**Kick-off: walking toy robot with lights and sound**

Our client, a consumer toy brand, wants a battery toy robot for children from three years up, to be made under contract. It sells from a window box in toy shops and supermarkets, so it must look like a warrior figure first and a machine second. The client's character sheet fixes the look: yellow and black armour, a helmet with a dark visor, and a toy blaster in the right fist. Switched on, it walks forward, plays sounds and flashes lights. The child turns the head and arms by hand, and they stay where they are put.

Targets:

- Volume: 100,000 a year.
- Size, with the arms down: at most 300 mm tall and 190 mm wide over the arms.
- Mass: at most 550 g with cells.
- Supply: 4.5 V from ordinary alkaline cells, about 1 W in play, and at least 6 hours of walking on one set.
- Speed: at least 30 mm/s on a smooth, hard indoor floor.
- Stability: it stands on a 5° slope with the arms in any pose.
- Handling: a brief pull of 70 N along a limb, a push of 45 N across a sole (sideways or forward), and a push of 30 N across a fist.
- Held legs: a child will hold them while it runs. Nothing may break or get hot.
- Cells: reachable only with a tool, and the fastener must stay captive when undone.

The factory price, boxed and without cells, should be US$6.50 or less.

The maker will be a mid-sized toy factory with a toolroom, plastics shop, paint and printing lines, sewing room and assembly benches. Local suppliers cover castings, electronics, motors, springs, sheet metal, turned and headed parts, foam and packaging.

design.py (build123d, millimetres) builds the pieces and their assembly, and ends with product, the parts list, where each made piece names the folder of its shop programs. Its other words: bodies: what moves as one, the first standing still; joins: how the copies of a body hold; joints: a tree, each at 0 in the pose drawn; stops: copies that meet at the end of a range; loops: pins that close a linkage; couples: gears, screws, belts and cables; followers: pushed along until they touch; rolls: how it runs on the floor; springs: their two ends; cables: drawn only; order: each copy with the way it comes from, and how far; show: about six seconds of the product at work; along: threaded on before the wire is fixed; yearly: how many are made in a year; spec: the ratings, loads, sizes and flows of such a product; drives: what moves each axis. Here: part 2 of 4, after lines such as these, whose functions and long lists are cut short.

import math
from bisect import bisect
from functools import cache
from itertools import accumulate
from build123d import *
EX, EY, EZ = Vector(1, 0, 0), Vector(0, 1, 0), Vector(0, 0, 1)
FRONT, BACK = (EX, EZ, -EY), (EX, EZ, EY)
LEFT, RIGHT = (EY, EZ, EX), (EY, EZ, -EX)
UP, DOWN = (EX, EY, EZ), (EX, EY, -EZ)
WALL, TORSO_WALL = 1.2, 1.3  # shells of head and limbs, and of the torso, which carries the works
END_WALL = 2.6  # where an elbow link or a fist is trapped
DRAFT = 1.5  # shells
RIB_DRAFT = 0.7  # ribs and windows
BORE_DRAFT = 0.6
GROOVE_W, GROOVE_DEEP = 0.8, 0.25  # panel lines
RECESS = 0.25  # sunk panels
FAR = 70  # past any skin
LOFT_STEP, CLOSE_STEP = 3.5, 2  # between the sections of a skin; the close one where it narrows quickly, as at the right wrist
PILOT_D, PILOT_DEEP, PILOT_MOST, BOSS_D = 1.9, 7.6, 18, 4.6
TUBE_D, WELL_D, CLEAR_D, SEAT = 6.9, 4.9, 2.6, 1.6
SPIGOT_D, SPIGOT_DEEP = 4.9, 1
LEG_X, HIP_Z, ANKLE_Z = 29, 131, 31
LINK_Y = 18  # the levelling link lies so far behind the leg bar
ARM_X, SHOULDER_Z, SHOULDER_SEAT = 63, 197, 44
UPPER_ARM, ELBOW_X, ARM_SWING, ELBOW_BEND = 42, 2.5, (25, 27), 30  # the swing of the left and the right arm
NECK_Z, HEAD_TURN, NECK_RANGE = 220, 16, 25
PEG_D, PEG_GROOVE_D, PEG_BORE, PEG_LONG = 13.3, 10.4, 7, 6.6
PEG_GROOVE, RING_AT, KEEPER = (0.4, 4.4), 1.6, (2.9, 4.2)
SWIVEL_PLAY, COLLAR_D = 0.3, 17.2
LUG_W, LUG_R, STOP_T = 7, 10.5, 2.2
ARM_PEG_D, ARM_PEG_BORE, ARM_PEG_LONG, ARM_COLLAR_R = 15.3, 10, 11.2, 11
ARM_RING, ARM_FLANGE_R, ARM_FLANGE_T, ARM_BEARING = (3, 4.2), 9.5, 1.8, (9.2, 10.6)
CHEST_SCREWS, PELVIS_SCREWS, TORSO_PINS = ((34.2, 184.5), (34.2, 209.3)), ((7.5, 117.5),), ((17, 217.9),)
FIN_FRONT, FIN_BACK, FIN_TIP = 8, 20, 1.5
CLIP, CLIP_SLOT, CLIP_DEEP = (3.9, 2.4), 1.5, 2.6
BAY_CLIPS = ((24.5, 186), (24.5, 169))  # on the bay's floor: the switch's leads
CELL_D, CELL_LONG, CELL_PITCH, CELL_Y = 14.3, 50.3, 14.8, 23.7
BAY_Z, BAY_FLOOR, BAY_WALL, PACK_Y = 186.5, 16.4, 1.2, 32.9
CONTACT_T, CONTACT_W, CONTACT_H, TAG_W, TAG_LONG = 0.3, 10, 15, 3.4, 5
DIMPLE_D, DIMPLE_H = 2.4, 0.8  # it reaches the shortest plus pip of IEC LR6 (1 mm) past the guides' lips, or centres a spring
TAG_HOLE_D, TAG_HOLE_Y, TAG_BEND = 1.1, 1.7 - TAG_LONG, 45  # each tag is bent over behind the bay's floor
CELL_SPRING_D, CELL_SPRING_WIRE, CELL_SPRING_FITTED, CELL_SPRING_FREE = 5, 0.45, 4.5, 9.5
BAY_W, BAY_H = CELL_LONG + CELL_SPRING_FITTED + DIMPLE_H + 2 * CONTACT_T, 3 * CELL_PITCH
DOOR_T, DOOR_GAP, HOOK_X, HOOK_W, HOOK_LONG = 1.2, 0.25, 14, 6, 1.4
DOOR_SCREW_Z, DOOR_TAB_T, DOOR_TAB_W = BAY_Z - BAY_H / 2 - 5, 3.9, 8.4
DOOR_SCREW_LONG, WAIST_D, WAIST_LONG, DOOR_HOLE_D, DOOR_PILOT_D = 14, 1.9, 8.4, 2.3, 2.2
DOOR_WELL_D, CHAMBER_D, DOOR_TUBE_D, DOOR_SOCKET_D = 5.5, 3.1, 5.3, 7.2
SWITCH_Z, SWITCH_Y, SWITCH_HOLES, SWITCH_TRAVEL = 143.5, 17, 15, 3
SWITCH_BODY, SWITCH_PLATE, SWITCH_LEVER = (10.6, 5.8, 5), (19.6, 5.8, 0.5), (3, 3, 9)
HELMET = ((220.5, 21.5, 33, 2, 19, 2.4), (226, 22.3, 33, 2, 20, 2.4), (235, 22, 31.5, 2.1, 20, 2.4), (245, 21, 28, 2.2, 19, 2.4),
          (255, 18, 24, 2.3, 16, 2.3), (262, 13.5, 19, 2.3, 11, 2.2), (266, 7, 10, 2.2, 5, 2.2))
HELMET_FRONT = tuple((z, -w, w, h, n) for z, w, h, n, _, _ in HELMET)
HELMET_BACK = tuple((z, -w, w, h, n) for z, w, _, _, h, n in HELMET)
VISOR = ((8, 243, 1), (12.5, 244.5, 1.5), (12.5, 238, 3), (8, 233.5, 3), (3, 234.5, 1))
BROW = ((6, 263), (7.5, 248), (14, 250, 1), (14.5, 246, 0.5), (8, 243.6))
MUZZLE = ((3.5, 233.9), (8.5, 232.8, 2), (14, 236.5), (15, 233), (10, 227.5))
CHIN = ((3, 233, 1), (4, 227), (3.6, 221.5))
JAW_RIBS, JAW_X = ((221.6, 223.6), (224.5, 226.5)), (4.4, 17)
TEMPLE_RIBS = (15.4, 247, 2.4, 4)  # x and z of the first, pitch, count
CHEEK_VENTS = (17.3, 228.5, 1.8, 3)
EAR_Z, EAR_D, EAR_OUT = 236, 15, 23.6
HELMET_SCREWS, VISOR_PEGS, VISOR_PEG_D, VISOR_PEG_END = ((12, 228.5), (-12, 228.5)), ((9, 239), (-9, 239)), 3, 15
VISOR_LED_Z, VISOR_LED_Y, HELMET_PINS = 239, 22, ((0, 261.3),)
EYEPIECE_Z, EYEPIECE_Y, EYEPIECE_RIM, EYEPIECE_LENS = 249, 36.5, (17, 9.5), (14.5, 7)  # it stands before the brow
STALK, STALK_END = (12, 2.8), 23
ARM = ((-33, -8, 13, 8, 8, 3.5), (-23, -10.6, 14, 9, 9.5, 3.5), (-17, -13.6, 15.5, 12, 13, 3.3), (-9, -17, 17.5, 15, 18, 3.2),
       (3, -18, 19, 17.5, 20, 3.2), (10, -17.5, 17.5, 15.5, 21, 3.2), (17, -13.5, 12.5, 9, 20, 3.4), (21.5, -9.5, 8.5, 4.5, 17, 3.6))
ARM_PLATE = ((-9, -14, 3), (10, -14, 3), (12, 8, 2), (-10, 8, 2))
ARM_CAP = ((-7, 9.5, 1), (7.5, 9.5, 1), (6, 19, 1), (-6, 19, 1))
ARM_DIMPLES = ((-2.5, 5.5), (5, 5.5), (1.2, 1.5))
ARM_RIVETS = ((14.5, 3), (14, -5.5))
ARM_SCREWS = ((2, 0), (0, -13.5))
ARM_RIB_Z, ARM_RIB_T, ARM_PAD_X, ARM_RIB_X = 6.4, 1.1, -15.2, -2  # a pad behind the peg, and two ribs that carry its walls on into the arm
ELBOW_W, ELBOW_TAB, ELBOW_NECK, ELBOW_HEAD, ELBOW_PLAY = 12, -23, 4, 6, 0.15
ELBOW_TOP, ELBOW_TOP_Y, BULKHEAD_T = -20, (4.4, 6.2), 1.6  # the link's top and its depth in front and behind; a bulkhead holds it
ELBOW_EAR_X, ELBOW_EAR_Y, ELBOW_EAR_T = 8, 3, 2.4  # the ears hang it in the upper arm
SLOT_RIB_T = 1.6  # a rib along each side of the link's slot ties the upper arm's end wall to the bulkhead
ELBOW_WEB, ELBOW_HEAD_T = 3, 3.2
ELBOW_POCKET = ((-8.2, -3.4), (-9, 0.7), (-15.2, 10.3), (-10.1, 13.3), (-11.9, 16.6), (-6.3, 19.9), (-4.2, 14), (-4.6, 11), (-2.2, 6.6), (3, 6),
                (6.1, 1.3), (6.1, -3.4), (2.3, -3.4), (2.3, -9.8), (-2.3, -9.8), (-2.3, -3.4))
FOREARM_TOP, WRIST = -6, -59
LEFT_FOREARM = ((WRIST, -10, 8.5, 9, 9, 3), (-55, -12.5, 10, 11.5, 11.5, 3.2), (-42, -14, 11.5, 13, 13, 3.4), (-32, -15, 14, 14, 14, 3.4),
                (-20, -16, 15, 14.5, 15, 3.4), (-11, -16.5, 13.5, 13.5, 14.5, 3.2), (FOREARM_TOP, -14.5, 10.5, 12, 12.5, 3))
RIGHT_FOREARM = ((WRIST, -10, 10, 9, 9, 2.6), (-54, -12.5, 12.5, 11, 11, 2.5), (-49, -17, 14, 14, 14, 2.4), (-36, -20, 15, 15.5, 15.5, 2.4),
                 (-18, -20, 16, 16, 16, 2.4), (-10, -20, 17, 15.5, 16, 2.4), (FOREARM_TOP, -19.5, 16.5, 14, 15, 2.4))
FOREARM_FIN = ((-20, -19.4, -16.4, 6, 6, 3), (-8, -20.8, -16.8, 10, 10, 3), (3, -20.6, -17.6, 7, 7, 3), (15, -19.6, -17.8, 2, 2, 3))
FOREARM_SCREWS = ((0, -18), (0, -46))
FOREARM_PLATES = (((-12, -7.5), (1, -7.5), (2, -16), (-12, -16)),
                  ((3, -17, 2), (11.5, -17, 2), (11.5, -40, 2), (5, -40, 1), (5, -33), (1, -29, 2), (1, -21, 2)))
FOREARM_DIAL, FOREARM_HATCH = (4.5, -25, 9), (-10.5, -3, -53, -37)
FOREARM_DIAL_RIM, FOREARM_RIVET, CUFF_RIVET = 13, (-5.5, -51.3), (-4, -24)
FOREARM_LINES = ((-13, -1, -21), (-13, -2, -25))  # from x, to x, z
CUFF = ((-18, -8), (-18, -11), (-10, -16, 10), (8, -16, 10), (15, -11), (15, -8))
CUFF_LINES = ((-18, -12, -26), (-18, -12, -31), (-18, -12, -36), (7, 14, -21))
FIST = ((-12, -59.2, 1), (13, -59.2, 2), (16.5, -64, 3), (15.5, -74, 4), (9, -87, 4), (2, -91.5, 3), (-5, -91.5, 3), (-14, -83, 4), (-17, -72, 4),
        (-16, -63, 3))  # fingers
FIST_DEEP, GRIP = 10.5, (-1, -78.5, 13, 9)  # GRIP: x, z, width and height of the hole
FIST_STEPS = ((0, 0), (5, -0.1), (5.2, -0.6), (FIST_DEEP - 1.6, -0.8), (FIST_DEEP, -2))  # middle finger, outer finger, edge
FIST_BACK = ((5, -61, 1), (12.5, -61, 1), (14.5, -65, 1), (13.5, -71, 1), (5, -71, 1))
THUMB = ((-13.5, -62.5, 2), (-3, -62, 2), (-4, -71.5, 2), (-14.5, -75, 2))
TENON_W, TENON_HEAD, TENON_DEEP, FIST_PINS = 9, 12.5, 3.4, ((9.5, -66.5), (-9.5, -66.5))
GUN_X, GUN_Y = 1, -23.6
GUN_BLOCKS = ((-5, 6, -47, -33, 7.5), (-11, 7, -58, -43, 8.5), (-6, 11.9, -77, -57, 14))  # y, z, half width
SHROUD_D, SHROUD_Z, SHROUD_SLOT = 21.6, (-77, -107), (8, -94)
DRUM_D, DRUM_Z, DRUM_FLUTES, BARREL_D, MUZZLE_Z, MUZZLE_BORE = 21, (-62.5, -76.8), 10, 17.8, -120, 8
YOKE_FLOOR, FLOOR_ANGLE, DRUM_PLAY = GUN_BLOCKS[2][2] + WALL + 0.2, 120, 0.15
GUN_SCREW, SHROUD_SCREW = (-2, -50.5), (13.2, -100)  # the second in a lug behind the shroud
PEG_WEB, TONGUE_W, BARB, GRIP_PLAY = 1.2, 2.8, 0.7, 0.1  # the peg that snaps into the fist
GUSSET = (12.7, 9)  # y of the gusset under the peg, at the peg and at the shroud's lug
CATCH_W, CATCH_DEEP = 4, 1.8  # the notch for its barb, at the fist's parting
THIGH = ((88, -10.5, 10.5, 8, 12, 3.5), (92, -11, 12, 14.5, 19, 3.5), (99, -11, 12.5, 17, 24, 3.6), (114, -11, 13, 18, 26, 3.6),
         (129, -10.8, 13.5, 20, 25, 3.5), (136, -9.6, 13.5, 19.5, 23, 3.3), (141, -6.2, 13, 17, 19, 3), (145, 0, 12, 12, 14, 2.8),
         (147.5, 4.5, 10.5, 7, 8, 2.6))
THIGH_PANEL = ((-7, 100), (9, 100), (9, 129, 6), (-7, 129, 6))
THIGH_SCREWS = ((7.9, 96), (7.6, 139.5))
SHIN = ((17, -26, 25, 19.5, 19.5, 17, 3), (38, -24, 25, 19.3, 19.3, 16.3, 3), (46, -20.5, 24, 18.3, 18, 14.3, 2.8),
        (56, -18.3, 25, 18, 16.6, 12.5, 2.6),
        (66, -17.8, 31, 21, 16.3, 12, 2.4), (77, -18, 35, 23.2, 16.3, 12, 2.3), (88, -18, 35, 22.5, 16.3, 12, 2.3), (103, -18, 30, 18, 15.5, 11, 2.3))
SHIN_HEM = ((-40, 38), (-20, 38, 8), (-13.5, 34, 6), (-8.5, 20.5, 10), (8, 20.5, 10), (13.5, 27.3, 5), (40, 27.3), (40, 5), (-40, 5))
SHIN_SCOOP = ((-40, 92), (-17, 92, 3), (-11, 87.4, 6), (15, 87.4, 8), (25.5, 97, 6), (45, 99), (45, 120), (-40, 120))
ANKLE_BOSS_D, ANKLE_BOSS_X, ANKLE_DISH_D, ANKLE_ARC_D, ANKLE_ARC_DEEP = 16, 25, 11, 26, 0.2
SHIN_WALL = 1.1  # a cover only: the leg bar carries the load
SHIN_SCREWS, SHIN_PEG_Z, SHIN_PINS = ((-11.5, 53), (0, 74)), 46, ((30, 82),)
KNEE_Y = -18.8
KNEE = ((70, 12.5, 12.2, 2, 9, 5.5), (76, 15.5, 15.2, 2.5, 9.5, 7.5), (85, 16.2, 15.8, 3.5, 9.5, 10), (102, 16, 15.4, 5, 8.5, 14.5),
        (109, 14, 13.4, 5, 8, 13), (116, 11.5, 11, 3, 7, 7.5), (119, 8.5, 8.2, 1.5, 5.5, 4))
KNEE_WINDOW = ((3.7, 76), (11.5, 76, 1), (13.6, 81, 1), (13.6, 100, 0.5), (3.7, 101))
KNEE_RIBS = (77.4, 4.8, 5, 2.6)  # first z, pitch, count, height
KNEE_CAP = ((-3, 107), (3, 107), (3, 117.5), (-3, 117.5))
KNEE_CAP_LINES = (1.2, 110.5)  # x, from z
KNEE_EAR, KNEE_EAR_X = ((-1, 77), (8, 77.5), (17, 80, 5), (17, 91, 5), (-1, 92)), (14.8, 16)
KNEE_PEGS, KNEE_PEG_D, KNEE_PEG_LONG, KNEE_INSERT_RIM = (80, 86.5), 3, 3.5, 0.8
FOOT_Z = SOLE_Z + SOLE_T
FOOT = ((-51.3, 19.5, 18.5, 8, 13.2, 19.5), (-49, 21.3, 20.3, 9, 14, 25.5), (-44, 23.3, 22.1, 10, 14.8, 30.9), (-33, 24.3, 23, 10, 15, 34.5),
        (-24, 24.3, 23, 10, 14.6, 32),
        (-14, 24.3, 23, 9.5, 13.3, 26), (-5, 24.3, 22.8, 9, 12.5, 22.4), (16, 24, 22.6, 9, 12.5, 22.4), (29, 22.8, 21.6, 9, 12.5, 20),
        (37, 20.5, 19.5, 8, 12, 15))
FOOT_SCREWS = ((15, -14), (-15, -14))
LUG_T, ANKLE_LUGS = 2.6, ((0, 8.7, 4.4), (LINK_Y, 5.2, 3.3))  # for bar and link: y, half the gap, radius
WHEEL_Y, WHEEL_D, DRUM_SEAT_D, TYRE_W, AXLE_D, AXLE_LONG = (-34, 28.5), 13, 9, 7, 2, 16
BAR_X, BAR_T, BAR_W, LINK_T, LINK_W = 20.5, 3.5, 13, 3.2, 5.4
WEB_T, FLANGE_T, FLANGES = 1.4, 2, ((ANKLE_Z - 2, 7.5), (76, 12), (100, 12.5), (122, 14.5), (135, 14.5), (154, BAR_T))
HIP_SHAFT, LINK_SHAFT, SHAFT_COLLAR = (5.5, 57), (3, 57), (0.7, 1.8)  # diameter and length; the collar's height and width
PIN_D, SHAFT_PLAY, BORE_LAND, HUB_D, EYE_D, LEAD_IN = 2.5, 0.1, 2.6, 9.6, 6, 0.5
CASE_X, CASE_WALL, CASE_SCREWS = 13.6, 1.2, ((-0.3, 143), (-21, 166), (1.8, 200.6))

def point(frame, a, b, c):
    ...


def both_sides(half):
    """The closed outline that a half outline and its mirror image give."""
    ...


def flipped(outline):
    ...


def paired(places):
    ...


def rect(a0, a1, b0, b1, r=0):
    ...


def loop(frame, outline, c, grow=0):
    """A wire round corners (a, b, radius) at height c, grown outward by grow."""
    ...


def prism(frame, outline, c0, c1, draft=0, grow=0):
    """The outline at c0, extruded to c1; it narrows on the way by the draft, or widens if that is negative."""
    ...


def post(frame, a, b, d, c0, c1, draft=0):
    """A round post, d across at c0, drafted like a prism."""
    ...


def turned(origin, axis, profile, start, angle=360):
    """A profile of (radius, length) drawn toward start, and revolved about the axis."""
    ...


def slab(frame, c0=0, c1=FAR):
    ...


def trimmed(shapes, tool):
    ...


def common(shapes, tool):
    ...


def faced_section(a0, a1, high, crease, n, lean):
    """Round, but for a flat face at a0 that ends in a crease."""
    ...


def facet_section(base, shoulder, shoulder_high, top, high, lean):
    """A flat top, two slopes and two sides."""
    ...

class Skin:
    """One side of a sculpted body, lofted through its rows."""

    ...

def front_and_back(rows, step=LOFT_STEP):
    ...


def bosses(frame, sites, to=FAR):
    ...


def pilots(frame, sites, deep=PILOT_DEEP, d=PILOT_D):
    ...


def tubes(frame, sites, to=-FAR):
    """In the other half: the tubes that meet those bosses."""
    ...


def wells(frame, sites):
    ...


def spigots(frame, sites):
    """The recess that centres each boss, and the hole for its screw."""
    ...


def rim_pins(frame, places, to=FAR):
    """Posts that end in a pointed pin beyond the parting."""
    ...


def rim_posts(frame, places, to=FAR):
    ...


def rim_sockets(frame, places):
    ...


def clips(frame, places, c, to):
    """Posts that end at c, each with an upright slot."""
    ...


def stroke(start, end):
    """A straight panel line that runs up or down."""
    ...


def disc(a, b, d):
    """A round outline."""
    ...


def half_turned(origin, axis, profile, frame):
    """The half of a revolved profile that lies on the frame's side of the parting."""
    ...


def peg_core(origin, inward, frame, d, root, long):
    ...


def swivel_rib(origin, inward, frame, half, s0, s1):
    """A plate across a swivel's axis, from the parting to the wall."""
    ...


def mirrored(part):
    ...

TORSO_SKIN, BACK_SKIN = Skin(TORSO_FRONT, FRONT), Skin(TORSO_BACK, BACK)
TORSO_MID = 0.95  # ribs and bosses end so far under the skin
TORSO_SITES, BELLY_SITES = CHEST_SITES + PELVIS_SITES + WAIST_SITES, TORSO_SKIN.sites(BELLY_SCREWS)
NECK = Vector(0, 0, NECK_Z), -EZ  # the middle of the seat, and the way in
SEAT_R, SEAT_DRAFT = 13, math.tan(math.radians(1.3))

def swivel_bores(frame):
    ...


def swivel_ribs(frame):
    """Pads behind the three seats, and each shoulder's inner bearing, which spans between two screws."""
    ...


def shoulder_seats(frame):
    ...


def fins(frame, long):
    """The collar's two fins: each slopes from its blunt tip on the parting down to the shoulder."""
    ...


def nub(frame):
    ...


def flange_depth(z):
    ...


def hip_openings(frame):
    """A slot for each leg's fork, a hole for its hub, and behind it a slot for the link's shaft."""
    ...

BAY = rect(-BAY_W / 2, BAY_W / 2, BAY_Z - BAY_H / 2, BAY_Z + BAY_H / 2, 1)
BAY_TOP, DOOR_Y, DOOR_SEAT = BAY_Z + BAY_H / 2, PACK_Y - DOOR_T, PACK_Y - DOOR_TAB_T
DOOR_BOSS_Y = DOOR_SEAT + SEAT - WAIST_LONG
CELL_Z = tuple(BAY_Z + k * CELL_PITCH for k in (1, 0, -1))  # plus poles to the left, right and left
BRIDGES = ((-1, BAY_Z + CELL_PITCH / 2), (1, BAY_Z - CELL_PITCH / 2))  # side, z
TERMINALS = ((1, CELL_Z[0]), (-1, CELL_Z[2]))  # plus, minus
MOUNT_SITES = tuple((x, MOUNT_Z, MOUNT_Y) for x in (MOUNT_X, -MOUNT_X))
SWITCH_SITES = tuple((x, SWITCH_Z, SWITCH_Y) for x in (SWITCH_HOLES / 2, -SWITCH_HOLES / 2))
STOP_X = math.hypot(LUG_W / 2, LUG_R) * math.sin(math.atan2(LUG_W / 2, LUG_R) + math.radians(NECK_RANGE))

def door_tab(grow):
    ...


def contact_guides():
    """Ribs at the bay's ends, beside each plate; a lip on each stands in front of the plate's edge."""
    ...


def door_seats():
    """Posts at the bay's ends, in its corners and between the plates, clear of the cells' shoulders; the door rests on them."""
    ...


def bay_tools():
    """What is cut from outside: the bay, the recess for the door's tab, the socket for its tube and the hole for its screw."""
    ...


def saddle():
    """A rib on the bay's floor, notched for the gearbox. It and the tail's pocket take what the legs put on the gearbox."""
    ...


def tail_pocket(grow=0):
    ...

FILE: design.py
def hook_slots():
    return [prism(BACK, rect(x - HOOK_W / 2 - 0.3, x + HOOK_W / 2 + 0.3, BAY_TOP - 0.6, BAY_TOP + HOOK_LONG + 0.5), DOOR_Y, 0, -RIB_DRAFT)
            for x in (HOOK_X, -HOOK_X)]


def make_back_shell():
    skin, sites = BACK_SKIN, TORSO_SITES
    pack = rect(-BAY_W / 2 - 1.5, BAY_W / 2 + 1.5, BAY_Z - BAY_H / 2 - 1.5, BAY_TOP + 1.5, 2.5)
    hoods = [rect(x - HOOK_W / 2 - 1.8, x + HOOK_W / 2 + 1.8, BAY_TOP + 0.5, BAY_TOP + HOOK_LONG + 2) for x in (HOOK_X, -HOOK_X)]  # over the door's hooks
    stops = [prism(BACK, rect(side * STOP_X, side * (STOP_X + STOP_T), NECK_Z - PEG_LONG, NECK_Z - 0.8), 5, 40, -RIB_DRAFT)
             for side in (1, -1)]  # for the neck's lug
    tags = [prism(BACK, rect(side * (BAY_W / 2 - 1.1), side * BAY_W / 2, z - TAG_W / 2 - 0.3, z + TAG_W / 2 + 0.3), BAY_FLOOR - 3, BAY_FLOOR + 0.01)
            for side, z in TERMINALS + BRIDGES]
    cell_ribs = [prism(BACK, rect(-18, 18, z - 0.6, z + 0.6), BAY_FLOOR + 4.2, BAY_FLOOR - 0.5, -RIB_DRAFT) for _, z in BRIDGES]
    lever = SWITCH_LEVER[0] + SWITCH_TRAVEL
    with BuildPart() as shell:
        add(skin.solid())
        add([prism(BACK, outline, PACK_Y, 10, -1) for outline in (pack, *hoods)])
        add(prism(BACK, door_tab(DOOR_GAP + 1.3), PACK_Y, 15, -1))
        add([*shoulder_seats(BACK), *fins(BACK, FIN_BACK), nub(BACK), tail_pocket(TORSO_WALL)])
        add([skin.under(TORSO_WALL), tail_pocket()], mode=Mode.SUBTRACT)
        add([post(BACK, 0, DOOR_SCREW_Z, DOOR_SOCKET_D + 2.4, DOOR_BOSS_Y - 1.3, DOOR_SEAT, -RIB_DRAFT),
             post(BACK, 0, DOOR_SCREW_Z, DOOR_TUBE_D, DOOR_BOSS_Y + WAIST_LONG - DOOR_SCREW_LONG - 2.3, DOOR_BOSS_Y, -RIB_DRAFT)])
        add(prism(BACK, BAY, BAY_FLOOR - BAY_WALL, DOOR_Y - 0.5, -RIB_DRAFT, BAY_WALL))
        add(skin.inside([*tubes(FRONT, sites), *bosses(BACK, SWITCH_SITES), *stops, *swivel_ribs(BACK), *rim_pins(BACK, paired(TORSO_PINS))], TORSO_MID))
        add([*bosses(BACK, MOUNT_SITES, BAY_FLOOR - 0.5), saddle(), *clips(BACK, BAY_CLIPS, BAY_FLOOR - BAY_WALL - CLIP_DEEP - 0.5, BAY_FLOOR - 0.5)])
        add([*bay_tools(), *wells(FRONT, sites), *swivel_bores(BACK), *hip_openings(BACK)], mode=Mode.SUBTRACT)
        add([*contact_guides(), *cell_ribs, *door_seats()])
        add([*hook_slots(), *tags, *spigots(FRONT, sites), *pilots(BACK, MOUNT_SITES)], mode=Mode.SUBTRACT)
        add([post(BACK, a, b, 1.75, c - 1, c + 5.4) for a, b, c in SWITCH_SITES], mode=Mode.SUBTRACT)
        add(prism(BACK, rect(-lever / 2 - 0.5, lever / 2 + 0.5, SWITCH_Z - 2, SWITCH_Z + 2, 0.5), SWITCH_Y, FAR), mode=Mode.SUBTRACT)
    return shell.part


def make_battery_door():
    hooks = [prism(BACK, rect(x - HOOK_W / 2, x + HOOK_W / 2, BAY_TOP - 2.4, BAY_TOP + HOOK_LONG), DOOR_Y - 1.4, DOOR_Y - 0.1)
             for x in (HOOK_X, -HOOK_X)]
    roots = [prism(BACK, rect(x - HOOK_W / 2, x + HOOK_W / 2, BAY_TOP - 2.4, BAY_TOP - 0.1), DOOR_Y - 0.2, DOOR_Y + 0.1) for x in (HOOK_X, -HOOK_X)]
    with BuildPart() as door:
        add([prism(BACK, BAY, DOOR_Y, PACK_Y, grow=-0.1), prism(BACK, door_tab(0), DOOR_SEAT, PACK_Y), *hooks, *roots])
        add([prism(BACK, rect(x - 0.6, x + 0.6, CELL_Z[2] - 3, CELL_Z[0] + 3), CELL_Y + CELL_D / 2 + 0.2, DOOR_Y)
             for x in (HOOK_X, -HOOK_X)])  # keep the cells down
        add([prism(BACK, rect(-9, 9, z, z + 1), PACK_Y - GROOVE_DEEP, FAR) for z in (169, 171.5, 174)], mode=Mode.SUBTRACT)  # thumb grip
        add(post(BACK, 0, DOOR_SCREW_Z, DOOR_TUBE_D, DOOR_SEAT, DOOR_BOSS_Y + 0.2, BORE_DRAFT))
        add([post(BACK, 0, DOOR_SCREW_Z, DOOR_HOLE_D, 0, FAR), post(BACK, 0, DOOR_SCREW_Z, DOOR_WELL_D, DOOR_SEAT + SEAT, FAR, -1),
             post(BACK, 0, DOOR_SCREW_Z, CHAMBER_D, DOOR_SEAT, 0, -BORE_DRAFT)], mode=Mode.SUBTRACT)
    return door.part


def dimples(long):
    """One on the axis of each cell that a plate serves."""
    return [(x, CELL_Y - BAY_FLOOR) for x in sorted({(CONTACT_W - long) / 2, (long - CONTACT_W) / 2})]


def flat_contact(long, hole):
    """As it is stamped and slid in."""
    with BuildPart() as plate:
        with BuildSketch():
            with Locations((0, CONTACT_H / 2)):
                RectangleRounded(long, CONTACT_H, 1)
            with Locations((0, 0.5 - TAG_LONG / 2)):
                RectangleRounded(TAG_W, TAG_LONG + 1, 0.5)
            if hole:
                with Locations((0, TAG_HOLE_Y)):
                    Circle(TAG_HOLE_D / 2, mode=Mode.SUBTRACT)
        extrude(amount=CONTACT_T)
        for z, mode in ((0, Mode.ADD), (CONTACT_T, Mode.SUBTRACT)):
            add([post(UP, *at, DIMPLE_D + 2 * DIMPLE_H, z, z - DIMPLE_H, 45) for at in dimples(long)], mode=mode)
    return plate.part


def set_contact(flat):
    """With its tag bent outward, over an inner radius of one thickness."""
    centre, allowance = Vector(0, -BAY_WALL, 2 * CONTACT_T), math.radians(TAG_BEND) * 1.5 * CONTACT_T
    tip = flat & prism(UP, rect(-TAG_W, TAG_W, -2 * TAG_LONG, -BAY_WALL - allowance), -1, 1)
    with BuildPart() as contact:
        add(flat & prism(UP, rect(-FAR, FAR, -BAY_WALL, FAR), -1, 1))
        add(turned(centre, -EX, rect(CONTACT_T, 2 * CONTACT_T, -TAG_W / 2, TAG_W / 2), -EZ, TAG_BEND))
        add((Pos(0, allowance, 0) * tip).rotate(Axis(centre, -EX), TAG_BEND))
    return contact.part


def make_bridge_contact():
    return set_contact(flat_contact(CELL_PITCH + CONTACT_W, hole=False))


def make_end_contact():
    return set_contact(flat_contact(CONTACT_W, hole=True))


def coil(outer, wire, long):
    with BuildPart() as spring:
        with BuildSketch():
            Circle(outer / 2)
            Circle(outer / 2 - wire, mode=Mode.SUBTRACT)
        extrude(amount=long)
    return spring.part


def make_cell_spring():
    return coil(CELL_SPRING_D, CELL_SPRING_WIRE, CELL_SPRING_FITTED)


# ---- Head ----

FACE_SKIN, CROWN_SKIN = Skin(HELMET_FRONT, FRONT), Skin(HELMET_BACK, BACK)
HELMET_SITES = FACE_SKIN.sites(HELMET_SCREWS)
NECK_ROOT = HELMET[0][0] + WALL - 0.4 - NECK_Z


def neck_peg(frame):
    """Half a peg with one groove for the O-ring and the keeper."""
    land, groove, (s0, s1) = PEG_D / 2, PEG_GROOVE_D / 2, PEG_GROOVE
    profile = [(0, -NECK_ROOT), (land, -NECK_ROOT), (land, s0 - 0.05), (groove, s0 + 0.05), (groove, s1 - 0.05), (land, s1 + 0.05),
               (land, PEG_LONG - 0.4), (land - 0.3, PEG_LONG - 0.1), (0, PEG_LONG)]
    return half_turned(*NECK, profile, frame)


def neck_pad(frame):
    """Thickens the helmet's floor round the peg."""
    return swivel_rib(*NECK, frame, PEG_D / 2 + 0.8, -NECK_ROOT - 1.1, 0.3 - NECK_ROOT)


def neck_core(frame):
    return peg_core(*NECK, frame, PEG_BORE, NECK_ROOT + 2, PEG_LONG)


def stalk(to, play=0, wall=0):
    """The eyepiece's stalk; with play its socket in the brow."""
    wide, high = STALK
    return prism(FRONT, rect(-wide / 2, wide / 2, EYEPIECE_Z - high / 2, EYEPIECE_Z + high / 2), STALK_END - wall, to, -RIB_DRAFT, play + wall)


def ears(frame):
    profile = [(0, 0), (EAR_D / 2 - 2.5, 0.2), (EAR_D / 2 - 1.5, 0.7), (EAR_D / 2, 4), (0, 4)]
    return [half_turned((side * EAR_OUT, 0, EAR_Z), EX * -side, profile, frame) for side in (1, -1)]


def visor_window():
    return prism(FRONT, both_sides(VISOR), 20, FAR, -RIB_DRAFT)


def make_helmet_front():
    skin = FACE_SKIN
    jaws = [rect(side * JAW_X[0], side * JAW_X[1], *z) for z in JAW_RIBS for side in (1, -1)]
    x, z, pitch, count = TEMPLE_RIBS
    temples = [rect(side * (x - k * 1.1), side * (x - k * 1.1 + 3), z + k * pitch, z + 1.3 + k * pitch) for k in range(count) for side in (1, -1)]
    x, z, pitch, count = CHEEK_VENTS
    vents = [rect(side * (x - 1.5), side * (x + 1.5), z + k * pitch, z + k * pitch + GROOVE_W) for k in range(count) for side in (1, -1)]
    with BuildPart() as helmet:
        add(skin.solid())
        add(skin.sunk(vents), mode=Mode.SUBTRACT)
        add(skin.raised(temples, 0.6))
        add(skin.raised([both_sides(BROW), both_sides(MUZZLE)], 1))
        add(skin.raised(jaws, 1.4, RIB_DRAFT))
        add(skin.raised([both_sides(CHIN)], 2.6, RIB_DRAFT))
        add(skin.sunk([rect(x - GROOVE_W / 2, x + GROOVE_W / 2, 227.5, 232) for x in (-1.8, 0, 1.8)], -2.1), mode=Mode.SUBTRACT)
        add([*ears(FRONT), neck_peg(FRONT)])
        add(skin.under(WALL), mode=Mode.SUBTRACT)
        add(skin.inside([*bosses(FRONT, HELMET_SITES), *rim_posts(FRONT, HELMET_PINS), stalk(FAR, wall=WALL), neck_pad(FRONT)]))
        add([*pilots(FRONT, HELMET_SITES), *rim_sockets(FRONT, HELMET_PINS), neck_core(FRONT), visor_window(), stalk(FAR, play=0.05)], mode=Mode.SUBTRACT)
    return helmet.part


def make_helmet_back():
    skin = CROWN_SKIN
    with BuildPart() as helmet:
        add(skin.solid())
        add(skin.raised([rect(-6, 6, 236, 263)], 1))  # the crest runs on
        add([*ears(BACK), neck_peg(BACK)])
        add(prism(BACK, rect(-LUG_W / 2, LUG_W / 2, NECK_Z - PEG_LONG + 0.25, NECK_Z - PEG_GROOVE[1] - 0.25), LUG_R, 4, -RIB_DRAFT))
        add(skin.under(WALL), mode=Mode.SUBTRACT)
        add(skin.inside([*tubes(FRONT, HELMET_SITES), *rim_pins(BACK, HELMET_PINS), neck_pad(BACK),
                         *(post(BACK, a, b, VISOR_PEG_D + 2, 6, FAR, -RIB_DRAFT) for a, b in VISOR_PEGS)]))
        add([*wells(FRONT, HELMET_SITES), neck_core(BACK)], mode=Mode.SUBTRACT)
        add([*spigots(FRONT, HELMET_SITES), *(post(BACK, a, b, VISOR_PEG_D - 0.15, VISOR_PEG_END, 5, -BORE_DRAFT) for a, b in VISOR_PEGS)],
            mode=Mode.SUBTRACT)
    return helmet.part


def make_eyepiece():
    rim, lens = (rect(-wide / 2, wide / 2, EYEPIECE_Z - high / 2, EYEPIECE_Z + high / 2, 2.5) for wide, high in (EYEPIECE_RIM, EYEPIECE_LENS))
    with BuildPart() as eyepiece:
        add([prism(FRONT, rim, EYEPIECE_Y, EYEPIECE_Y + WALL, DRAFT), prism(FRONT, lens, EYEPIECE_Y + WALL, EYEPIECE_Y + 2, 30), stalk(EYEPIECE_Y)])
    return eyepiece.part


VISOR_SINK, VISOR_T, VISOR_RIM = WALL + 0.25, 1.4, 19.5


def visor_blank():
    return prism(FRONT, rect(-13.4, 13.4, 232.3, 246, 3), VISOR_RIM, FAR, RIB_DRAFT)


def make_visor():
    skin = FACE_SKIN
    with BuildPart() as visor:
        add(skin.under(VISOR_SINK))
        add(visor_blank(), mode=Mode.INTERSECT)
        add(common([prism(FRONT, both_sides(VISOR), VISOR_RIM + 1, FAR, grow=-0.2)], skin.under(0.5)))
        add(skin.under(VISOR_SINK + VISOR_T), mode=Mode.SUBTRACT)
        pegs = [post(FRONT, a, b, VISOR_PEG_D - 0.3, -VISOR_PEG_END, FAR, -BORE_DRAFT) for a, b in VISOR_PEGS]  # bottom in the helmet's back
        add(skin.inside([*pegs, post(FRONT, 0, VISOR_LED_Z, 5.4, VISOR_LED_Y, FAR, -RIB_DRAFT)], VISOR_SINK + VISOR_T / 2))
        add(post(FRONT, 0, VISOR_LED_Z, 3.15, VISOR_LED_Y - 1, VISOR_LED_Y + 5, BORE_DRAFT), mode=Mode.SUBTRACT)  # for a 3 mm LED
    return visor.part


# ---- Arms ----

ARM_SKINS, LEFT_FOREARM_SKINS, RIGHT_FOREARM_SKINS = front_and_back(ARM), front_and_back(LEFT_FOREARM), front_and_back(RIGHT_FOREARM, CLOSE_STEP)
ARM_SITES = ARM_SKINS[0].sites(ARM_SCREWS)
LEFT_FOREARM_SITES, RIGHT_FOREARM_SITES = LEFT_FOREARM_SKINS[0].sites(FOREARM_SCREWS), RIGHT_FOREARM_SKINS[0].sites(FOREARM_SCREWS)
SHOULDER_PEG = Vector(SHOULDER_SEAT - ARM_X, 0, 0), -EX
ARM_END = ARM[0][0]
ELBOW_HOOK = ARM_END + END_WALL + 2 * ELBOW_PLAY


def notch(frame, half, b0, b1, deep, at=0):
    """A drafted notch in the rim."""
    return prism(frame, rect(at - half, at + half, b0, b1), deep, -1, -RIB_DRAFT)


def hollow(skin, ends):
    """The room inside a half shell; the walls at the heights in ends are END_WALL thick."""
    room = skin.under(WALL)
    for z in ends:
        room = room.cut(prism(skin.frame, rect(-FAR, FAR, z - END_WALL, z + END_WALL), -2, 30, -1))
    return room


def arm_notches(frame):
    half = ELBOW_W / 2 + ELBOW_PLAY
    return [peg_core(*SHOULDER_PEG, frame, ARM_PEG_BORE, 5, ARM_PEG_LONG),
            notch(frame, half - 0.05, ELBOW_TAB - 0.5, ELBOW_TOP + 1, ELBOW_TOP_Y[frame is BACK] + 0.1, ELBOW_X),
            notch(frame, half, ARM_END - 2, ELBOW_TAB if frame is FRONT else ARM_END + 4, 14 if frame is FRONT else ELBOW_NECK + ELBOW_PLAY, ELBOW_X)]


def shoulder_peg(frame):
    """Half a collar, which meets the torso's seat at the edge of the bore, and half a peg with its flange."""
    r, seat, flange = ARM_PEG_D / 2, (ARM_PEG_D + SWIVEL_PLAY) / 2 * SEAT_DRAFT - 0.01, ARM_RING[1]
    profile = [(0, -4.6), (ARM_COLLAR_R + 1.2, -4.6), (ARM_COLLAR_R, seat - 0.3), (r, seat), (r, flange - 0.02), (ARM_FLANGE_R, flange + 0.02),
               (ARM_FLANGE_R, flange + ARM_FLANGE_T - 0.04), (r, flange + ARM_FLANGE_T), (r, ARM_PEG_LONG - 0.4), (r - 0.3, ARM_PEG_LONG - 0.1),
               (0, ARM_PEG_LONG)]
    return half_turned(*SHOULDER_PEG, profile, frame)


def arm_ribs(frame):
    ribs = [rect(-20, ARM_RIB_X, z - ARM_RIB_T / 2, z + ARM_RIB_T / 2) for z in (ARM_RIB_Z, -ARM_RIB_Z)]
    ribs += [rect(-20, ARM_PAD_X, -ARM_RIB_Z, ARM_RIB_Z), rect(-20, 20, ELBOW_TOP - BULKHEAD_T, ELBOW_TOP)]
    return [prism(frame, outline, 0.05, 30, -BORE_DRAFT) for outline in ribs]


def slot_ribs():
    """One pad behind the front wall, ahead of the link's ears; the slot parts it into two ribs and a lintel."""
    half = ELBOW_W / 2 + ELBOW_PLAY + SLOT_RIB_T
    return prism(FRONT, rect(ELBOW_X - half, ELBOW_X + half, ARM_END + 1, ELBOW_TOP - 0.5), ELBOW_EAR_Y + 2 * ELBOW_PLAY, 30, -BORE_DRAFT)


def upper_arm_half(skin):
    frame = skin.frame
    with BuildPart() as arm:
        add(skin.solid())
        add(skin.raised([ARM_PLATE, ARM_CAP] if frame is FRONT else [ARM_CAP], 0.8))
        add(skin.sunk([rect(-4.5, 4.5, z, z + 1) for z in (11.5, 14.5)], -0.3), mode=Mode.SUBTRACT)
        if frame is FRONT:
            add([skin.ball(a, b, 2.2, 2.3) for a, b in ARM_DIMPLES], mode=Mode.SUBTRACT)
            add([skin.ball(a, b, 2.4, -1.8) for a, b in ARM_RIVETS])
        add(shoulder_peg(frame))
        add(hollow(skin, [ARM_END]), mode=Mode.SUBTRACT)
        add(skin.inside(arm_ribs(frame)))
        if frame is FRONT:
            add(skin.inside([*bosses(FRONT, ARM_SITES), slot_ribs()]))
            add([*pilots(FRONT, ARM_SITES), *arm_notches(frame)], mode=Mode.SUBTRACT)
        else:
            add(skin.inside(tubes(FRONT, ARM_SITES)))
            add([*wells(FRONT, ARM_SITES), *arm_notches(frame)], mode=Mode.SUBTRACT)
            add(spigots(FRONT, ARM_SITES), mode=Mode.SUBTRACT)
    return arm.part


@cache
def make_left_upper_arm_front():
    return upper_arm_half(ARM_SKINS[0])


@cache
def make_left_upper_arm_back():
    return upper_arm_half(ARM_SKINS[1])


def make_right_upper_arm_front():
    return mirrored(make_left_upper_arm_front())


def make_right_upper_arm_back():
    return mirrored(make_left_upper_arm_back())


def on_upper_arm(y, z, r=0):
    """A corner in the upper arm's frame, as the forearm sees it."""
    cos, sin = math.cos(math.radians(ELBOW_BEND)), math.sin(math.radians(ELBOW_BEND))
    return y * cos - (z + UPPER_ARM) * sin, y * sin + (z + UPPER_ARM) * cos, r


def elbow_outline():
    """Seen from the side, in the forearm's frame: a hammer head in the forearm, a tab and a hook in the upper arm."""
    upper, play, (ahead, behind) = on_upper_arm, ELBOW_PLAY, ELBOW_TOP_Y
    top, under = FOREARM_TOP + play, FOREARM_TOP - END_WALL - 2 * play
    head = [(ELBOW_NECK, top), (ELBOW_NECK, under), (ELBOW_HEAD, under), (ELBOW_HEAD, under - ELBOW_HEAD_T)]
    return [*head, *flipped(head)[::-1], (-10.5, top), (-11.5, 0, 8), upper(-10.5, ELBOW_TAB - play, 0.5), upper(-ahead, ELBOW_TAB - play),
            upper(-ahead, ELBOW_TOP), upper(behind, ELBOW_TOP), upper(5.7, ELBOW_HOOK), upper(ELBOW_NECK, ELBOW_HOOK), upper(ELBOW_NECK, ARM_END - play),
            upper(7.5, ARM_END - play), (8.5, 2, 8), (8.5, top)]


def make_elbow_link():
    rib, ear = ([on_upper_arm(*p) for p in rect(y0, y1, ELBOW_HOOK, ELBOW_HOOK + ELBOW_EAR_T)]
                for y0, y1 in ((-9.6, 3.6), (-ELBOW_EAR_Y, ELBOW_EAR_Y)))
    with BuildPart() as link:
        for frame in (LEFT, RIGHT):
            add(prism(frame, elbow_outline(), 0, ELBOW_W / 2, RIB_DRAFT))
            add(prism(frame, ELBOW_POCKET, ELBOW_WEB / 2, ELBOW_W / 2 + 1, -1), mode=Mode.SUBTRACT)
            add([prism(frame, rib, 0, ELBOW_W / 2, RIB_DRAFT), prism(frame, ear, 0, ELBOW_EAR_X, RIB_DRAFT),
                 prism(frame, rect(-3, 3, FOREARM_TOP - 0.8, FOREARM_TOP + 2.6), 0, ELBOW_W / 2, RIB_DRAFT)])  # and a rib across its neck
    return link.part


def forearm_notches(frame):
    return [notch(frame, ELBOW_W / 2 + ELBOW_PLAY, FOREARM_TOP - 4, FOREARM_TOP + 2, ELBOW_NECK + ELBOW_PLAY),
            notch(frame, TENON_W / 2 + 0.1, WRIST - 2, WRIST + 4, TENON_DEEP + 0.1)]


def lines(rows):
    return [rect(x0, x1, z - GROOVE_W / 2, z + GROOVE_W / 2) for x0, x1, z in rows]

def closed_half(blank, skin, sites, notches, ends=()):
    """A front half hollowed and given its bosses, or a back half with its screw wells."""
    with BuildPart() as half:
        add(blank)
        add(hollow(skin, ends), mode=Mode.SUBTRACT)
        if skin.frame is FRONT:
            add(skin.inside(bosses(FRONT, sites), WALL - 0.4))
            add([*skin.long_pilots(sites), *notches], mode=Mode.SUBTRACT)
        else:
            add(skin.inside(tubes(FRONT, sites)))
            add([*wells(FRONT, sites), *notches], mode=Mode.SUBTRACT)
            add(spigots(FRONT, sites), mode=Mode.SUBTRACT)
    return half.part


def make_left_forearm_front():
    skin, (x, z, d), (x0, x1, z0, z1) = LEFT_FOREARM_SKINS[0], FOREARM_DIAL, FOREARM_HATCH
    with BuildPart() as blank:
        add(skin.solid())
        add(skin.sunk([rect(x0, x1, z0, z1, 0.8)], RECESS), mode=Mode.SUBTRACT)
        add(skin.sunk(lines(FOREARM_LINES) + lines([(-9, 8, WRIST + 4)])), mode=Mode.SUBTRACT)
        add(skin.raised(FOREARM_PLATES, 0.8))
        add(skin.raised([rect(x0 + 1.5, x1 - 1.5, z0 + 3.5, z1 - 3.5, 0.8), rect(x0 + 1.5, x1 - 1.5, z1 - 2.4, z1 - 1.2)], 0.2))
        add([*skin.raised([disc(x, z, FOREARM_DIAL_RIM)], 1.2), skin.ball(*FOREARM_RIVET, 1.6, -1.1)])
        add(post(FRONT, x, z, d, skin.height(x, z) + 2.1, 8, -5))
        add(post(FRONT, x, z, d - 3, skin.height(x, z) + 1.5, 30), mode=Mode.SUBTRACT)
    return closed_half(blank.part, skin, LEFT_FOREARM_SITES, forearm_notches(FRONT), (WRIST, FOREARM_TOP))


def make_left_forearm_back():
    skin = LEFT_FOREARM_SKINS[1]
    return closed_half(skin.solid(), skin, LEFT_FOREARM_SITES, forearm_notches(BACK), (WRIST, FOREARM_TOP))


def right_forearm_half(side):
    skin = RIGHT_FOREARM_SKINS[side]
    with BuildPart() as blank:
        add(skin.solid())
        if skin.frame is FRONT:
            add(skin.sunk([CUFF]), mode=Mode.SUBTRACT)
            add(skin.sunk(lines(CUFF_LINES)), mode=Mode.SUBTRACT)
            add(skin.ball(*CUFF_RIVET, 2, -1.5))
        add(front_and_back(FOREARM_FIN)[side].solid())
    return closed_half(blank.part, skin, RIGHT_FOREARM_SITES, forearm_notches(skin.frame), (WRIST, FOREARM_TOP))


def make_right_forearm_front():
    return right_forearm_half(0)


def make_right_forearm_back():
    return right_forearm_half(1)


def grip_outline():
    x, z, wide, high = GRIP
    return rect(x - wide / 2, x + wide / 2, z - high / 2, z + high / 2, 2)


def fist_room():
    """The hollow round the grip's sleeve, and the notch in that sleeve."""
    x, z, wide, _ = GRIP
    sleeve = prism(FRONT, grip_outline(), -1, FIST_DEEP, -1, WALL - 0.1)
    catch = prism(FRONT, rect(x + wide / 2 - 0.5, x + wide / 2 + 3, z - CATCH_W / 2, z + CATCH_W / 2), CATCH_DEEP, -2, -RIB_DRAFT)
    steps = ((-0.1, -WALL), (4.4, -0.55 - WALL), (FIST_DEEP - 2.1, -0.75 - WALL), (FIST_DEEP - WALL, -1.45 - WALL))
    return Solid.make_loft([loop(FRONT, FIST, *step) for step in steps], ruled=True).cut(sleeve.cut(catch))


def fist_half(pins):
    neck, head, under = TENON_W / 2, TENON_HEAD / 2, WRIST + END_WALL + 0.25
    tenon = both_sides([(head, under + 2.4), (head, under), (neck, under), (neck, WRIST - 1.2)])
    with BuildPart() as fist:
        add(Solid.make_loft([loop(FRONT, FIST, c, grow) for c, grow in FIST_STEPS], ruled=True))
        add([prism(FRONT, outline, FIST_DEEP + 1, FIST_DEEP - 1.5, -8, -0.5) for outline in (FIST_BACK, THUMB)])
        add(prism(FRONT, tenon, 0, TENON_DEEP, RIB_DRAFT))
        add(fist_room(), mode=Mode.SUBTRACT)
        add(prism(FRONT, grip_outline(), 0, FIST_DEEP + 2, -0.6), mode=Mode.SUBTRACT)
        add([prism(FRONT, rect(x - GROOVE_W / 2, x + GROOVE_W / 2, -91, -84), FIST_DEEP - GROOVE_DEEP, FAR) for x in (-4, 2)],
            mode=Mode.SUBTRACT)  # knuckles
        add((rim_pins if pins else rim_posts)(FRONT, FIST_PINS, FIST_DEEP - WALL / 2))
        if not pins:
            add(rim_sockets(FRONT, FIST_PINS), mode=Mode.SUBTRACT)
    return fist.part


def make_fist_half_a():
    """The left fist's front, and the right fist's back."""
    return fist_half(pins=True)


def make_fist_half_b():
    return mirrored(fist_half(pins=False))


GUN_SITES, GRIP_END = ((*GUN_SCREW, -0.6), (*SHROUD_SCREW, -SPIGOT_DEEP)), FIST_DEEP - GUN_Y - 1


def gun_rooms(frame):
    """The hollows of stock, breech and yoke, and the bed of the barrel."""
    rooms = [prism(frame, rect(y0, y1, z0, z1, 1.5), half - WALL, -1, -1, -WALL - 0.2) for y0, y1, z0, z1, half in GUN_BLOCKS]
    drum, tube = DRUM_D / 2 + 0.2, BARREL_D / 2 + 0.15
    bed = [(0, DRUM_Z[0] + 0.3), (drum, DRUM_Z[0] + 0.1), (drum, SHROUD_Z[0] + 0.1), (tube, SHROUD_Z[0]), (tube, SHROUD_Z[1] - 1),
           (0, SHROUD_Z[1] - 1.2)]
    slot = prism(frame, rect(-14, -5, SHROUD_SLOT[1], SHROUD_Z[0] + 1), SHROUD_SLOT[0] / 2 + 0.1, -1, -1)
    return [*rooms, turned((0, 0, 0), EZ, bed, -frame[2]), slot]


def shroud_root(frame):
    """Joins the shroud to the yoke's floor."""
    ring = rect(BARREL_D / 2 + 0.15, SHROUD_D / 2, SHROUD_Z[0] - 0.5, YOKE_FLOOR)
    return trimmed([turned((0, 0, 0), EZ, ring, EY, -frame[2].X * FLOOR_ANGLE)], gun_rooms(frame)[2])


def grip_room():
    """Cores the peg from one side, and frees the tongue in its web."""
    _, z, wide, _ = GRIP
    root, tip, half = GUN_BLOCKS[2][1] + 1.7, CATCH_DEEP - 0.3 - GUN_Y, TONGUE_W / 2
    room = prism(RIGHT, rect(root, GRIP_END - 2, z - half - 1, z + half + 1), wide / 2 + 1, -wide / 2 - 1, -RIB_DRAFT)
    web = rect(root - 1, tip, z - half, z + half), rect(tip + 1, GRIP_END, z - 4, z + 4)
    return room.cut(*(prism(RIGHT, outline, wide / 2 - GRIP_PLAY - PEG_WEB, wide) for outline in web))


def gun_grip():
    """A peg on the outer half, with a barb on its outer side, and a gusset that carries its root down the shroud."""
    _, z, wide, high = GRIP
    x, half, yoke, catch = wide / 2 - GRIP_PLAY, high / 2 - GRIP_PLAY, GUN_BLOCKS[2][1], 0.1 - CATCH_DEEP - GUN_Y
    sides = [prism(frame, rect(root, GRIP_END, z - half, z + half), 0, wide, RIB_DRAFT)
             for frame, root in ((RIGHT, BARREL_D / 2 + 0.5), (LEFT, yoke + 0.2))]
    barb = [(0.2 - x, catch - 0.05), (-x - BARB, catch + 0.15), (-x - BARB, catch + 0.7), (0.2 - x, catch + 3)]
    gusset = [(5, z - half + 2), (GUSSET[0], z - half + 2), (GUSSET[0], z - half), (GUSSET[1], SHROUD_SCREW[1]), (5, SHROUD_SCREW[1])]
    return [*common(sides, prism(BACK, rect(-x, x, z - half - 0.02, z + half + 0.02, 2), 0, GRIP_END + 1)),
            prism(UP, barb, z - TONGUE_W / 2, z + TONGUE_W / 2), prism(RIGHT, gusset, 0, x, RIB_DRAFT)]


def gun_half(frame):
    shroud = [(0, SHROUD_Z[0] + 0.1), (SHROUD_D / 2, SHROUD_Z[0] + 0.1), (SHROUD_D / 2, SHROUD_Z[1] + 3), (SHROUD_D / 2 - 0.6, SHROUD_Z[1] + 0.1),
              (0, SHROUD_Z[1] - 0.2)]
    with BuildPart() as gun:
        for y0, y1, z0, z1, half in GUN_BLOCKS:
            add(Solid.make_loft([loop(frame, rect(y0, y1, z0, z1, 2), c, grow) for c, grow in ((0, 0), (half - 0.8, -0.2), (half, -0.9))],
                                ruled=True))
        (y, z), r = SHROUD_SCREW, TUBE_D / 2 + 0.2
        lug = [(y - r - 1.5, z - r), (y + r, z - r, r - 0.1), (y + r, z + r, r - 0.1), (y - r - 1.5, z + r)]
        add([half_turned((0, 0, 0), EZ, shroud, frame), prism(frame, lug, 0, PILOT_DEEP + 0.2 if frame is RIGHT else 4.8, 1)])
        if frame is RIGHT:
            add(gun_grip())
            add(grip_room(), mode=Mode.SUBTRACT)
        add(gun_rooms(frame), mode=Mode.SUBTRACT)
        add(shroud_root(frame))
        deep = GUN_BLOCKS[1][4] - 0.5
        if frame is RIGHT:
            add([*bosses(RIGHT, GUN_SITES[:1], deep), *bosses(RIGHT, GUN_SITES[1:], 1)])
            add(pilots(RIGHT, GUN_SITES), mode=Mode.SUBTRACT)
        else:
            add(tubes(RIGHT, GUN_SITES[:1], -deep))
            add(wells(RIGHT, GUN_SITES), mode=Mode.SUBTRACT)
            add(spigots(RIGHT, GUN_SITES), mode=Mode.SUBTRACT)
    return gun.part


def make_gun_inner():
    return gun_half(LEFT)


def make_gun_outer():
    return gun_half(RIGHT)


def barrel_bore():
    r = BARREL_D / 2 - WALL
    profile = [(0, DRUM_Z[0] + 1), (DRUM_D / 2 - 1.6, DRUM_Z[0] + 1), (DRUM_D / 2 - 1.8, YOKE_FLOOR + 2.2), (r, YOKE_FLOOR + 1.2), (r - 0.6, MUZZLE_Z + 3),
               (r - 2, MUZZLE_Z + WALL),
               (MUZZLE_BORE / 2, MUZZLE_Z + WALL), (MUZZLE_BORE / 2, MUZZLE_Z - 1), (0, MUZZLE_Z - 1)]
    return turned((0, 0, 0), EZ, profile, EX)


def make_gun_barrel():
    r, drum, rail = BARREL_D / 2, DRUM_D / 2, (DRUM_Z[1] + 0.5, SHROUD_SLOT[1] + 0.2)
    profile = [(0, DRUM_Z[0]), (drum, DRUM_Z[0]), (drum - 0.2, DRUM_Z[1] + 0.8), (drum - 0.8, DRUM_Z[1] + 0.05), (r, DRUM_Z[1] + 0.05),
               (r - 0.6, MUZZLE_Z + 2.5), (r - 2.4, MUZZLE_Z), (0, MUZZLE_Z)]
    flutes = [(math.sin(t) * (drum + 0.4), math.cos(t) * (drum + 0.4)) for t in (2 * math.pi * (k + 0.5) / DRUM_FLUTES for k in range(DRUM_FLUTES))]
    step, half = rect(r, drum + 1, DRUM_Z[1], YOKE_FLOOR + DRUM_PLAY), FLOOR_ANGLE + 2
    with BuildPart() as barrel:
        add(turned((0, 0, 0), EZ, profile, EY))
        add(common([prism(UP, rect(-SHROUD_SLOT[0] / 2, SHROUD_SLOT[0] / 2, -drum, -5), *rail, RIB_DRAFT)],
                   post(UP, 0, 0, DRUM_D - 1.7, *rail, BORE_DRAFT)))  # keys it in the shroud
        add([post(UP, x, y, 1.9, DRUM_Z[0] - 1.5, DRUM_Z[1] - 0.1, -1) for x, y in flutes], mode=Mode.SUBTRACT)
        add(turned((0, 0, 0), EZ, step, EY.rotate(Axis.Z, -half), 2 * half), mode=Mode.SUBTRACT)
        add(barrel_bore(), mode=Mode.SUBTRACT)
    return barrel.part


# ---- Legs ----

THIGH_SKINS = front_and_back(THIGH)
THIGH_SITES = tuple((x, z, -SPIGOT_DEEP) for x, z in THIGH_SCREWS)
SHIN_SKINS = (Skin(tuple((*r[:3], *r[4:]) for r in SHIN), LEFT, faced_section),  # the left shin's outer half
              Skin(tuple((*r[:4], *r[5:]) for r in SHIN), RIGHT, faced_section))
KNEE_SKIN, FOOT_SKIN = Skin(KNEE, FRONT, facet_section), Skin(FOOT, UP, facet_section)
FOOT_SITES = FOOT_SKIN.sites(FOOT_SCREWS)
BAR_IN, BAR_OUT = BAR_X - LEG_X, BAR_X + BAR_T - LEG_X  # the faces of the fork's head, from the left leg's middle
HUB_IN, LINK_IN = CASE_X + 0.3 - LEG_X, 0.2 - ANKLE_LUGS[1][1]
SHIN_SITES = ((*SHIN_SCREWS[0], 3), (*SHIN_SCREWS[1], BAR_IN - SPIGOT_DEEP - 0.1))  # the upper boss passes through the bar


def thigh_notches(frame):
    """Ways for the leg bar and its hub and, behind them, for the levelling link and its shaft."""
    fork = [(-14, HIP_Z + 2), (BAR_IN + FLANGES[-2][1] + 0.15, HIP_Z + 2), *((BAR_IN + deep + 0.15, z) for z, deep in FLANGES[-2:]), (-14, FLANGES[-1][0])]
    notches = [prism(frame, rect(BAR_IN - 0.1, BAR_IN + flange_depth(THIGH[1][0]) + 0.1, 85, 95), BAR_W / 2 + 0.1, -1, -RIB_DRAFT),
               prism(frame, fork, BAR_W / 2 + 0.1, -1, -RIB_DRAFT),
               turned((0, 0, HIP_Z), EX, [(0, -14.1), (HUB_D / 2 + 0.15, -14), (HUB_D / 2 + 0.15, BAR_IN), (0, BAR_IN + 0.1)], -frame[2])]
    if frame is BACK:
        notches += [prism(frame, rect(LINK_IN - 0.4, LINK_IN + LINK_T + 0.4, 85, 98.5), LINK_Y + 7, -1, -RIB_DRAFT),
                    prism(frame, rect(-14, LINK_IN - 0.5, HIP_Z - 3.4, HIP_Z + 3.4), LINK_Y + LINK_SHAFT[0] / 2 + 0.5, -1, -RIB_DRAFT)]
    return notches


@cache
def make_left_thigh_front():
    skin = THIGH_SKINS[0]
    with BuildPart() as blank:
        add(skin.solid())
        add(skin.sunk([THIGH_PANEL], RECESS), mode=Mode.SUBTRACT)
    return closed_half(blank.part, skin, THIGH_SITES, thigh_notches(FRONT))


@cache
def make_left_thigh_back():
    skin = THIGH_SKINS[1]
    return closed_half(skin.solid(), skin, THIGH_SITES, thigh_notches(BACK))


def make_right_thigh_front():
    return mirrored(make_left_thigh_front())


def make_right_thigh_back():
    return mirrored(make_left_thigh_back())


def shin_cuts(frame, grow=0):
    """The scoop for the thigh and the land that the knee pad's ear is glued on; grown, they leave a wall behind them."""
    ear = [(KNEE_Y + y, *rest) for y, *rest in KNEE_EAR]
    ear = [(-30, ear[0][1]), *ear[1:3], (ear[3][0], 100), (-30, 100)]
    return [prism(frame, SHIN_SCOOP, -2, 30, -RIB_DRAFT, grow), prism(frame, ear, KNEE_EAR_X[0] - grow, 30, -1, 0.3 + grow)]


def shin_hem(frame):
    return prism(frame, SHIN_HEM, -2, 30, -RIB_DRAFT)


def ankle_cup(frame):
    return post(frame, 0, ANKLE_Z, ANKLE_BOSS_D - 2 * WALL, ANKLE_BOSS_X - 0.6 - WALL, 10, -2)


def shin_notches(frame):
    notches = [turned((0, 0, z), EY, [(0, KNEE_Y - 1), (KNEE_PEG_D / 2 + 0.05, KNEE_Y - 1), (KNEE_PEG_D / 2 + 0.05, KNEE_Y + 4), (0, KNEE_Y + 4.1)],
                      -frame[2]) for z in KNEE_PEGS]
    deep = -BAR_IN if frame is RIGHT else BAR_IN + flange_depth(THIGH[0][0])
    notches.append(prism(frame, rect(-BAR_W / 2 - 0.15, BAR_W / 2 + 0.15, 82, 91), deep + 0.15, -1, -RIB_DRAFT))
    if frame is RIGHT:  # this slot holds the link's eye in line with its shaft while the leg is hung on
        notches.append(prism(frame, rect(LINK_Y - LINK_W / 2 - 0.3, LINK_Y + LINK_W / 2 + 0.3, 84, 97), 0.3 - LINK_IN, -1, -RIB_DRAFT))
    return notches


def ankle_arc(skin):
    """A panel line over the ankle's boss."""
    outer, inner = (post(skin.frame, 0, ANKLE_Z, d, 5, FAR) for d in (ANKLE_ARC_D, ANKLE_ARC_D - 2 * GROOVE_W))
    return trimmed(trimmed([outer.cut(inner)], slab(DOWN, -ANKLE_Z - 6, 0)), skin.under(ANKLE_ARC_DEEP))


def shin_half(skin):
    frame = skin.frame
    with BuildPart() as shin:
        add(skin.solid())
        add(ankle_arc(skin), mode=Mode.SUBTRACT)
        add(turned(point(frame, 0, ANKLE_Z, 0), frame[2],
                   [(0, 12), (ANKLE_BOSS_D / 2 + 0.5, 12), (ANKLE_BOSS_D / 2, ANKLE_BOSS_X - 0.8), (ANKLE_BOSS_D / 2 - 0.8, ANKLE_BOSS_X),
                    (ANKLE_DISH_D / 2, ANKLE_BOSS_X), (ANKLE_DISH_D / 2 - 0.6, ANKLE_BOSS_X - 0.6),
                    (0, ANKLE_BOSS_X - 0.6)], EZ))
        add([*shin_cuts(frame), shin_hem(frame)], mode=Mode.SUBTRACT)
        add([*skin.under(SHIN_WALL).cut(*shin_cuts(frame, SHIN_WALL)).solids(), ankle_cup(frame)], mode=Mode.SUBTRACT)
        if frame is LEFT:  # the upper boss and a shouldered peg pass through the leg bar
            add(skin.inside([*bosses(LEFT, SHIN_SITES), post(LEFT, 0, SHIN_PEG_Z, 2.6, BAR_IN - 1, BAR_OUT),
                             post(LEFT, 0, SHIN_PEG_Z, 3.8, BAR_IN + WEB_T + 0.1, FAR, -0.6), *rim_pins(LEFT, SHIN_PINS)]))
            add([*skin.long_pilots(SHIN_SITES), *shin_notches(frame)], mode=Mode.SUBTRACT)
        else:
            add(skin.inside([*tubes(LEFT, SHIN_SITES), *rim_posts(RIGHT, SHIN_PINS)]))
            add([*wells(LEFT, SHIN_SITES), *rim_sockets(RIGHT, SHIN_PINS), *shin_notches(frame)], mode=Mode.SUBTRACT)
            add(spigots(LEFT, SHIN_SITES), mode=Mode.SUBTRACT)
    return shin.part


@cache
def make_left_shin_outer():
    return shin_half(SHIN_SKINS[0])


@cache
def make_left_shin_inner():
    return shin_half(SHIN_SKINS[1])


def make_right_shin_outer():
    return mirrored(make_left_shin_outer())


def make_right_shin_inner():
    return mirrored(make_left_shin_inner())


def knee_windows():
    return [prism(FRONT, outline, 0.5, 20, -RIB_DRAFT) for outline in (KNEE_WINDOW, flipped(KNEE_WINDOW))]


def make_knee_pad():
    skin, (x0, x1) = KNEE_SKIN, KNEE_EAR_X
    with BuildPart() as pad:
        add(skin.solid())
        add(skin.raised([KNEE_CAP], 0.7))
        add(skin.sunk([stroke((x, z), (x, KNEE[-1][0])) for x, z in paired([KNEE_CAP_LINES])], -0.3), mode=Mode.SUBTRACT)
        add(skin.under(WALL), mode=Mode.SUBTRACT)
        for side in (1, -1):
            add(common([prism(BACK, rect(side * x0, side * x1, 70, 100), -0.6, 20, RIB_DRAFT)], prism(LEFT, KNEE_EAR, -FAR, FAR)))
        add(skin.inside([post(FRONT, 0, z, KNEE_PEG_D - 0.1, -KNEE_PEG_LONG, FAR, -RIB_DRAFT) for z in KNEE_PEGS], WALL / 2))
        add(knee_windows(), mode=Mode.SUBTRACT)
    return pad.part


def knee_insert_blank():
    return prism(FRONT, rect(-17, 17, 74.8, 102.5), KNEE_INSERT_RIM, 20, RIB_DRAFT)


def knee_insert_hollows():
    return common([prism(FRONT, outline, 0, 20, RIB_DRAFT, -0.15 - WALL) for outline in (KNEE_WINDOW, flipped(KNEE_WINDOW))], KNEE_SKIN.under(WALL + 0.05))


def make_knee_insert():
    skin, (first, pitch, count, high) = KNEE_SKIN, KNEE_RIBS
    panels = [prism(FRONT, outline, KNEE_INSERT_RIM + 0.2, 20, RIB_DRAFT, -0.15) for outline in (KNEE_WINDOW, flipped(KNEE_WINDOW))]
    ribs = [prism(FRONT, rect(side * 4.6, side * (12.6 if k else 11), first + k * pitch, first + k * pitch + high, 0.6), KNEE_INSERT_RIM + 0.4, 20)
            for k in range(count) for side in (1, -1)]
    with BuildPart() as insert:
        add(skin.under(WALL + 0.15))
        add(knee_insert_blank(), mode=Mode.INTERSECT)
        add(common(panels, skin.under(0.1)))
        add(common(ribs, skin.under(-0.9)))
        add([skin.under(WALL + 1.2), *knee_insert_hollows()], mode=Mode.SUBTRACT)
        add([post(FRONT, 0, z, KNEE_PEG_D + 0.3, 0, FAR) for z in KNEE_PEGS], mode=Mode.SUBTRACT)
    return insert.part


AXLE_Z = WHEEL_D / 2


def ankle_holes():
    """Cored by a slide; the ankle pins are pressed in."""
    return [post(LEFT, y, ANKLE_Z - FOOT_Z, PIN_D - 0.06, -x - LUG_T - 0.5, FAR) for y, x, _ in ANKLE_LUGS]
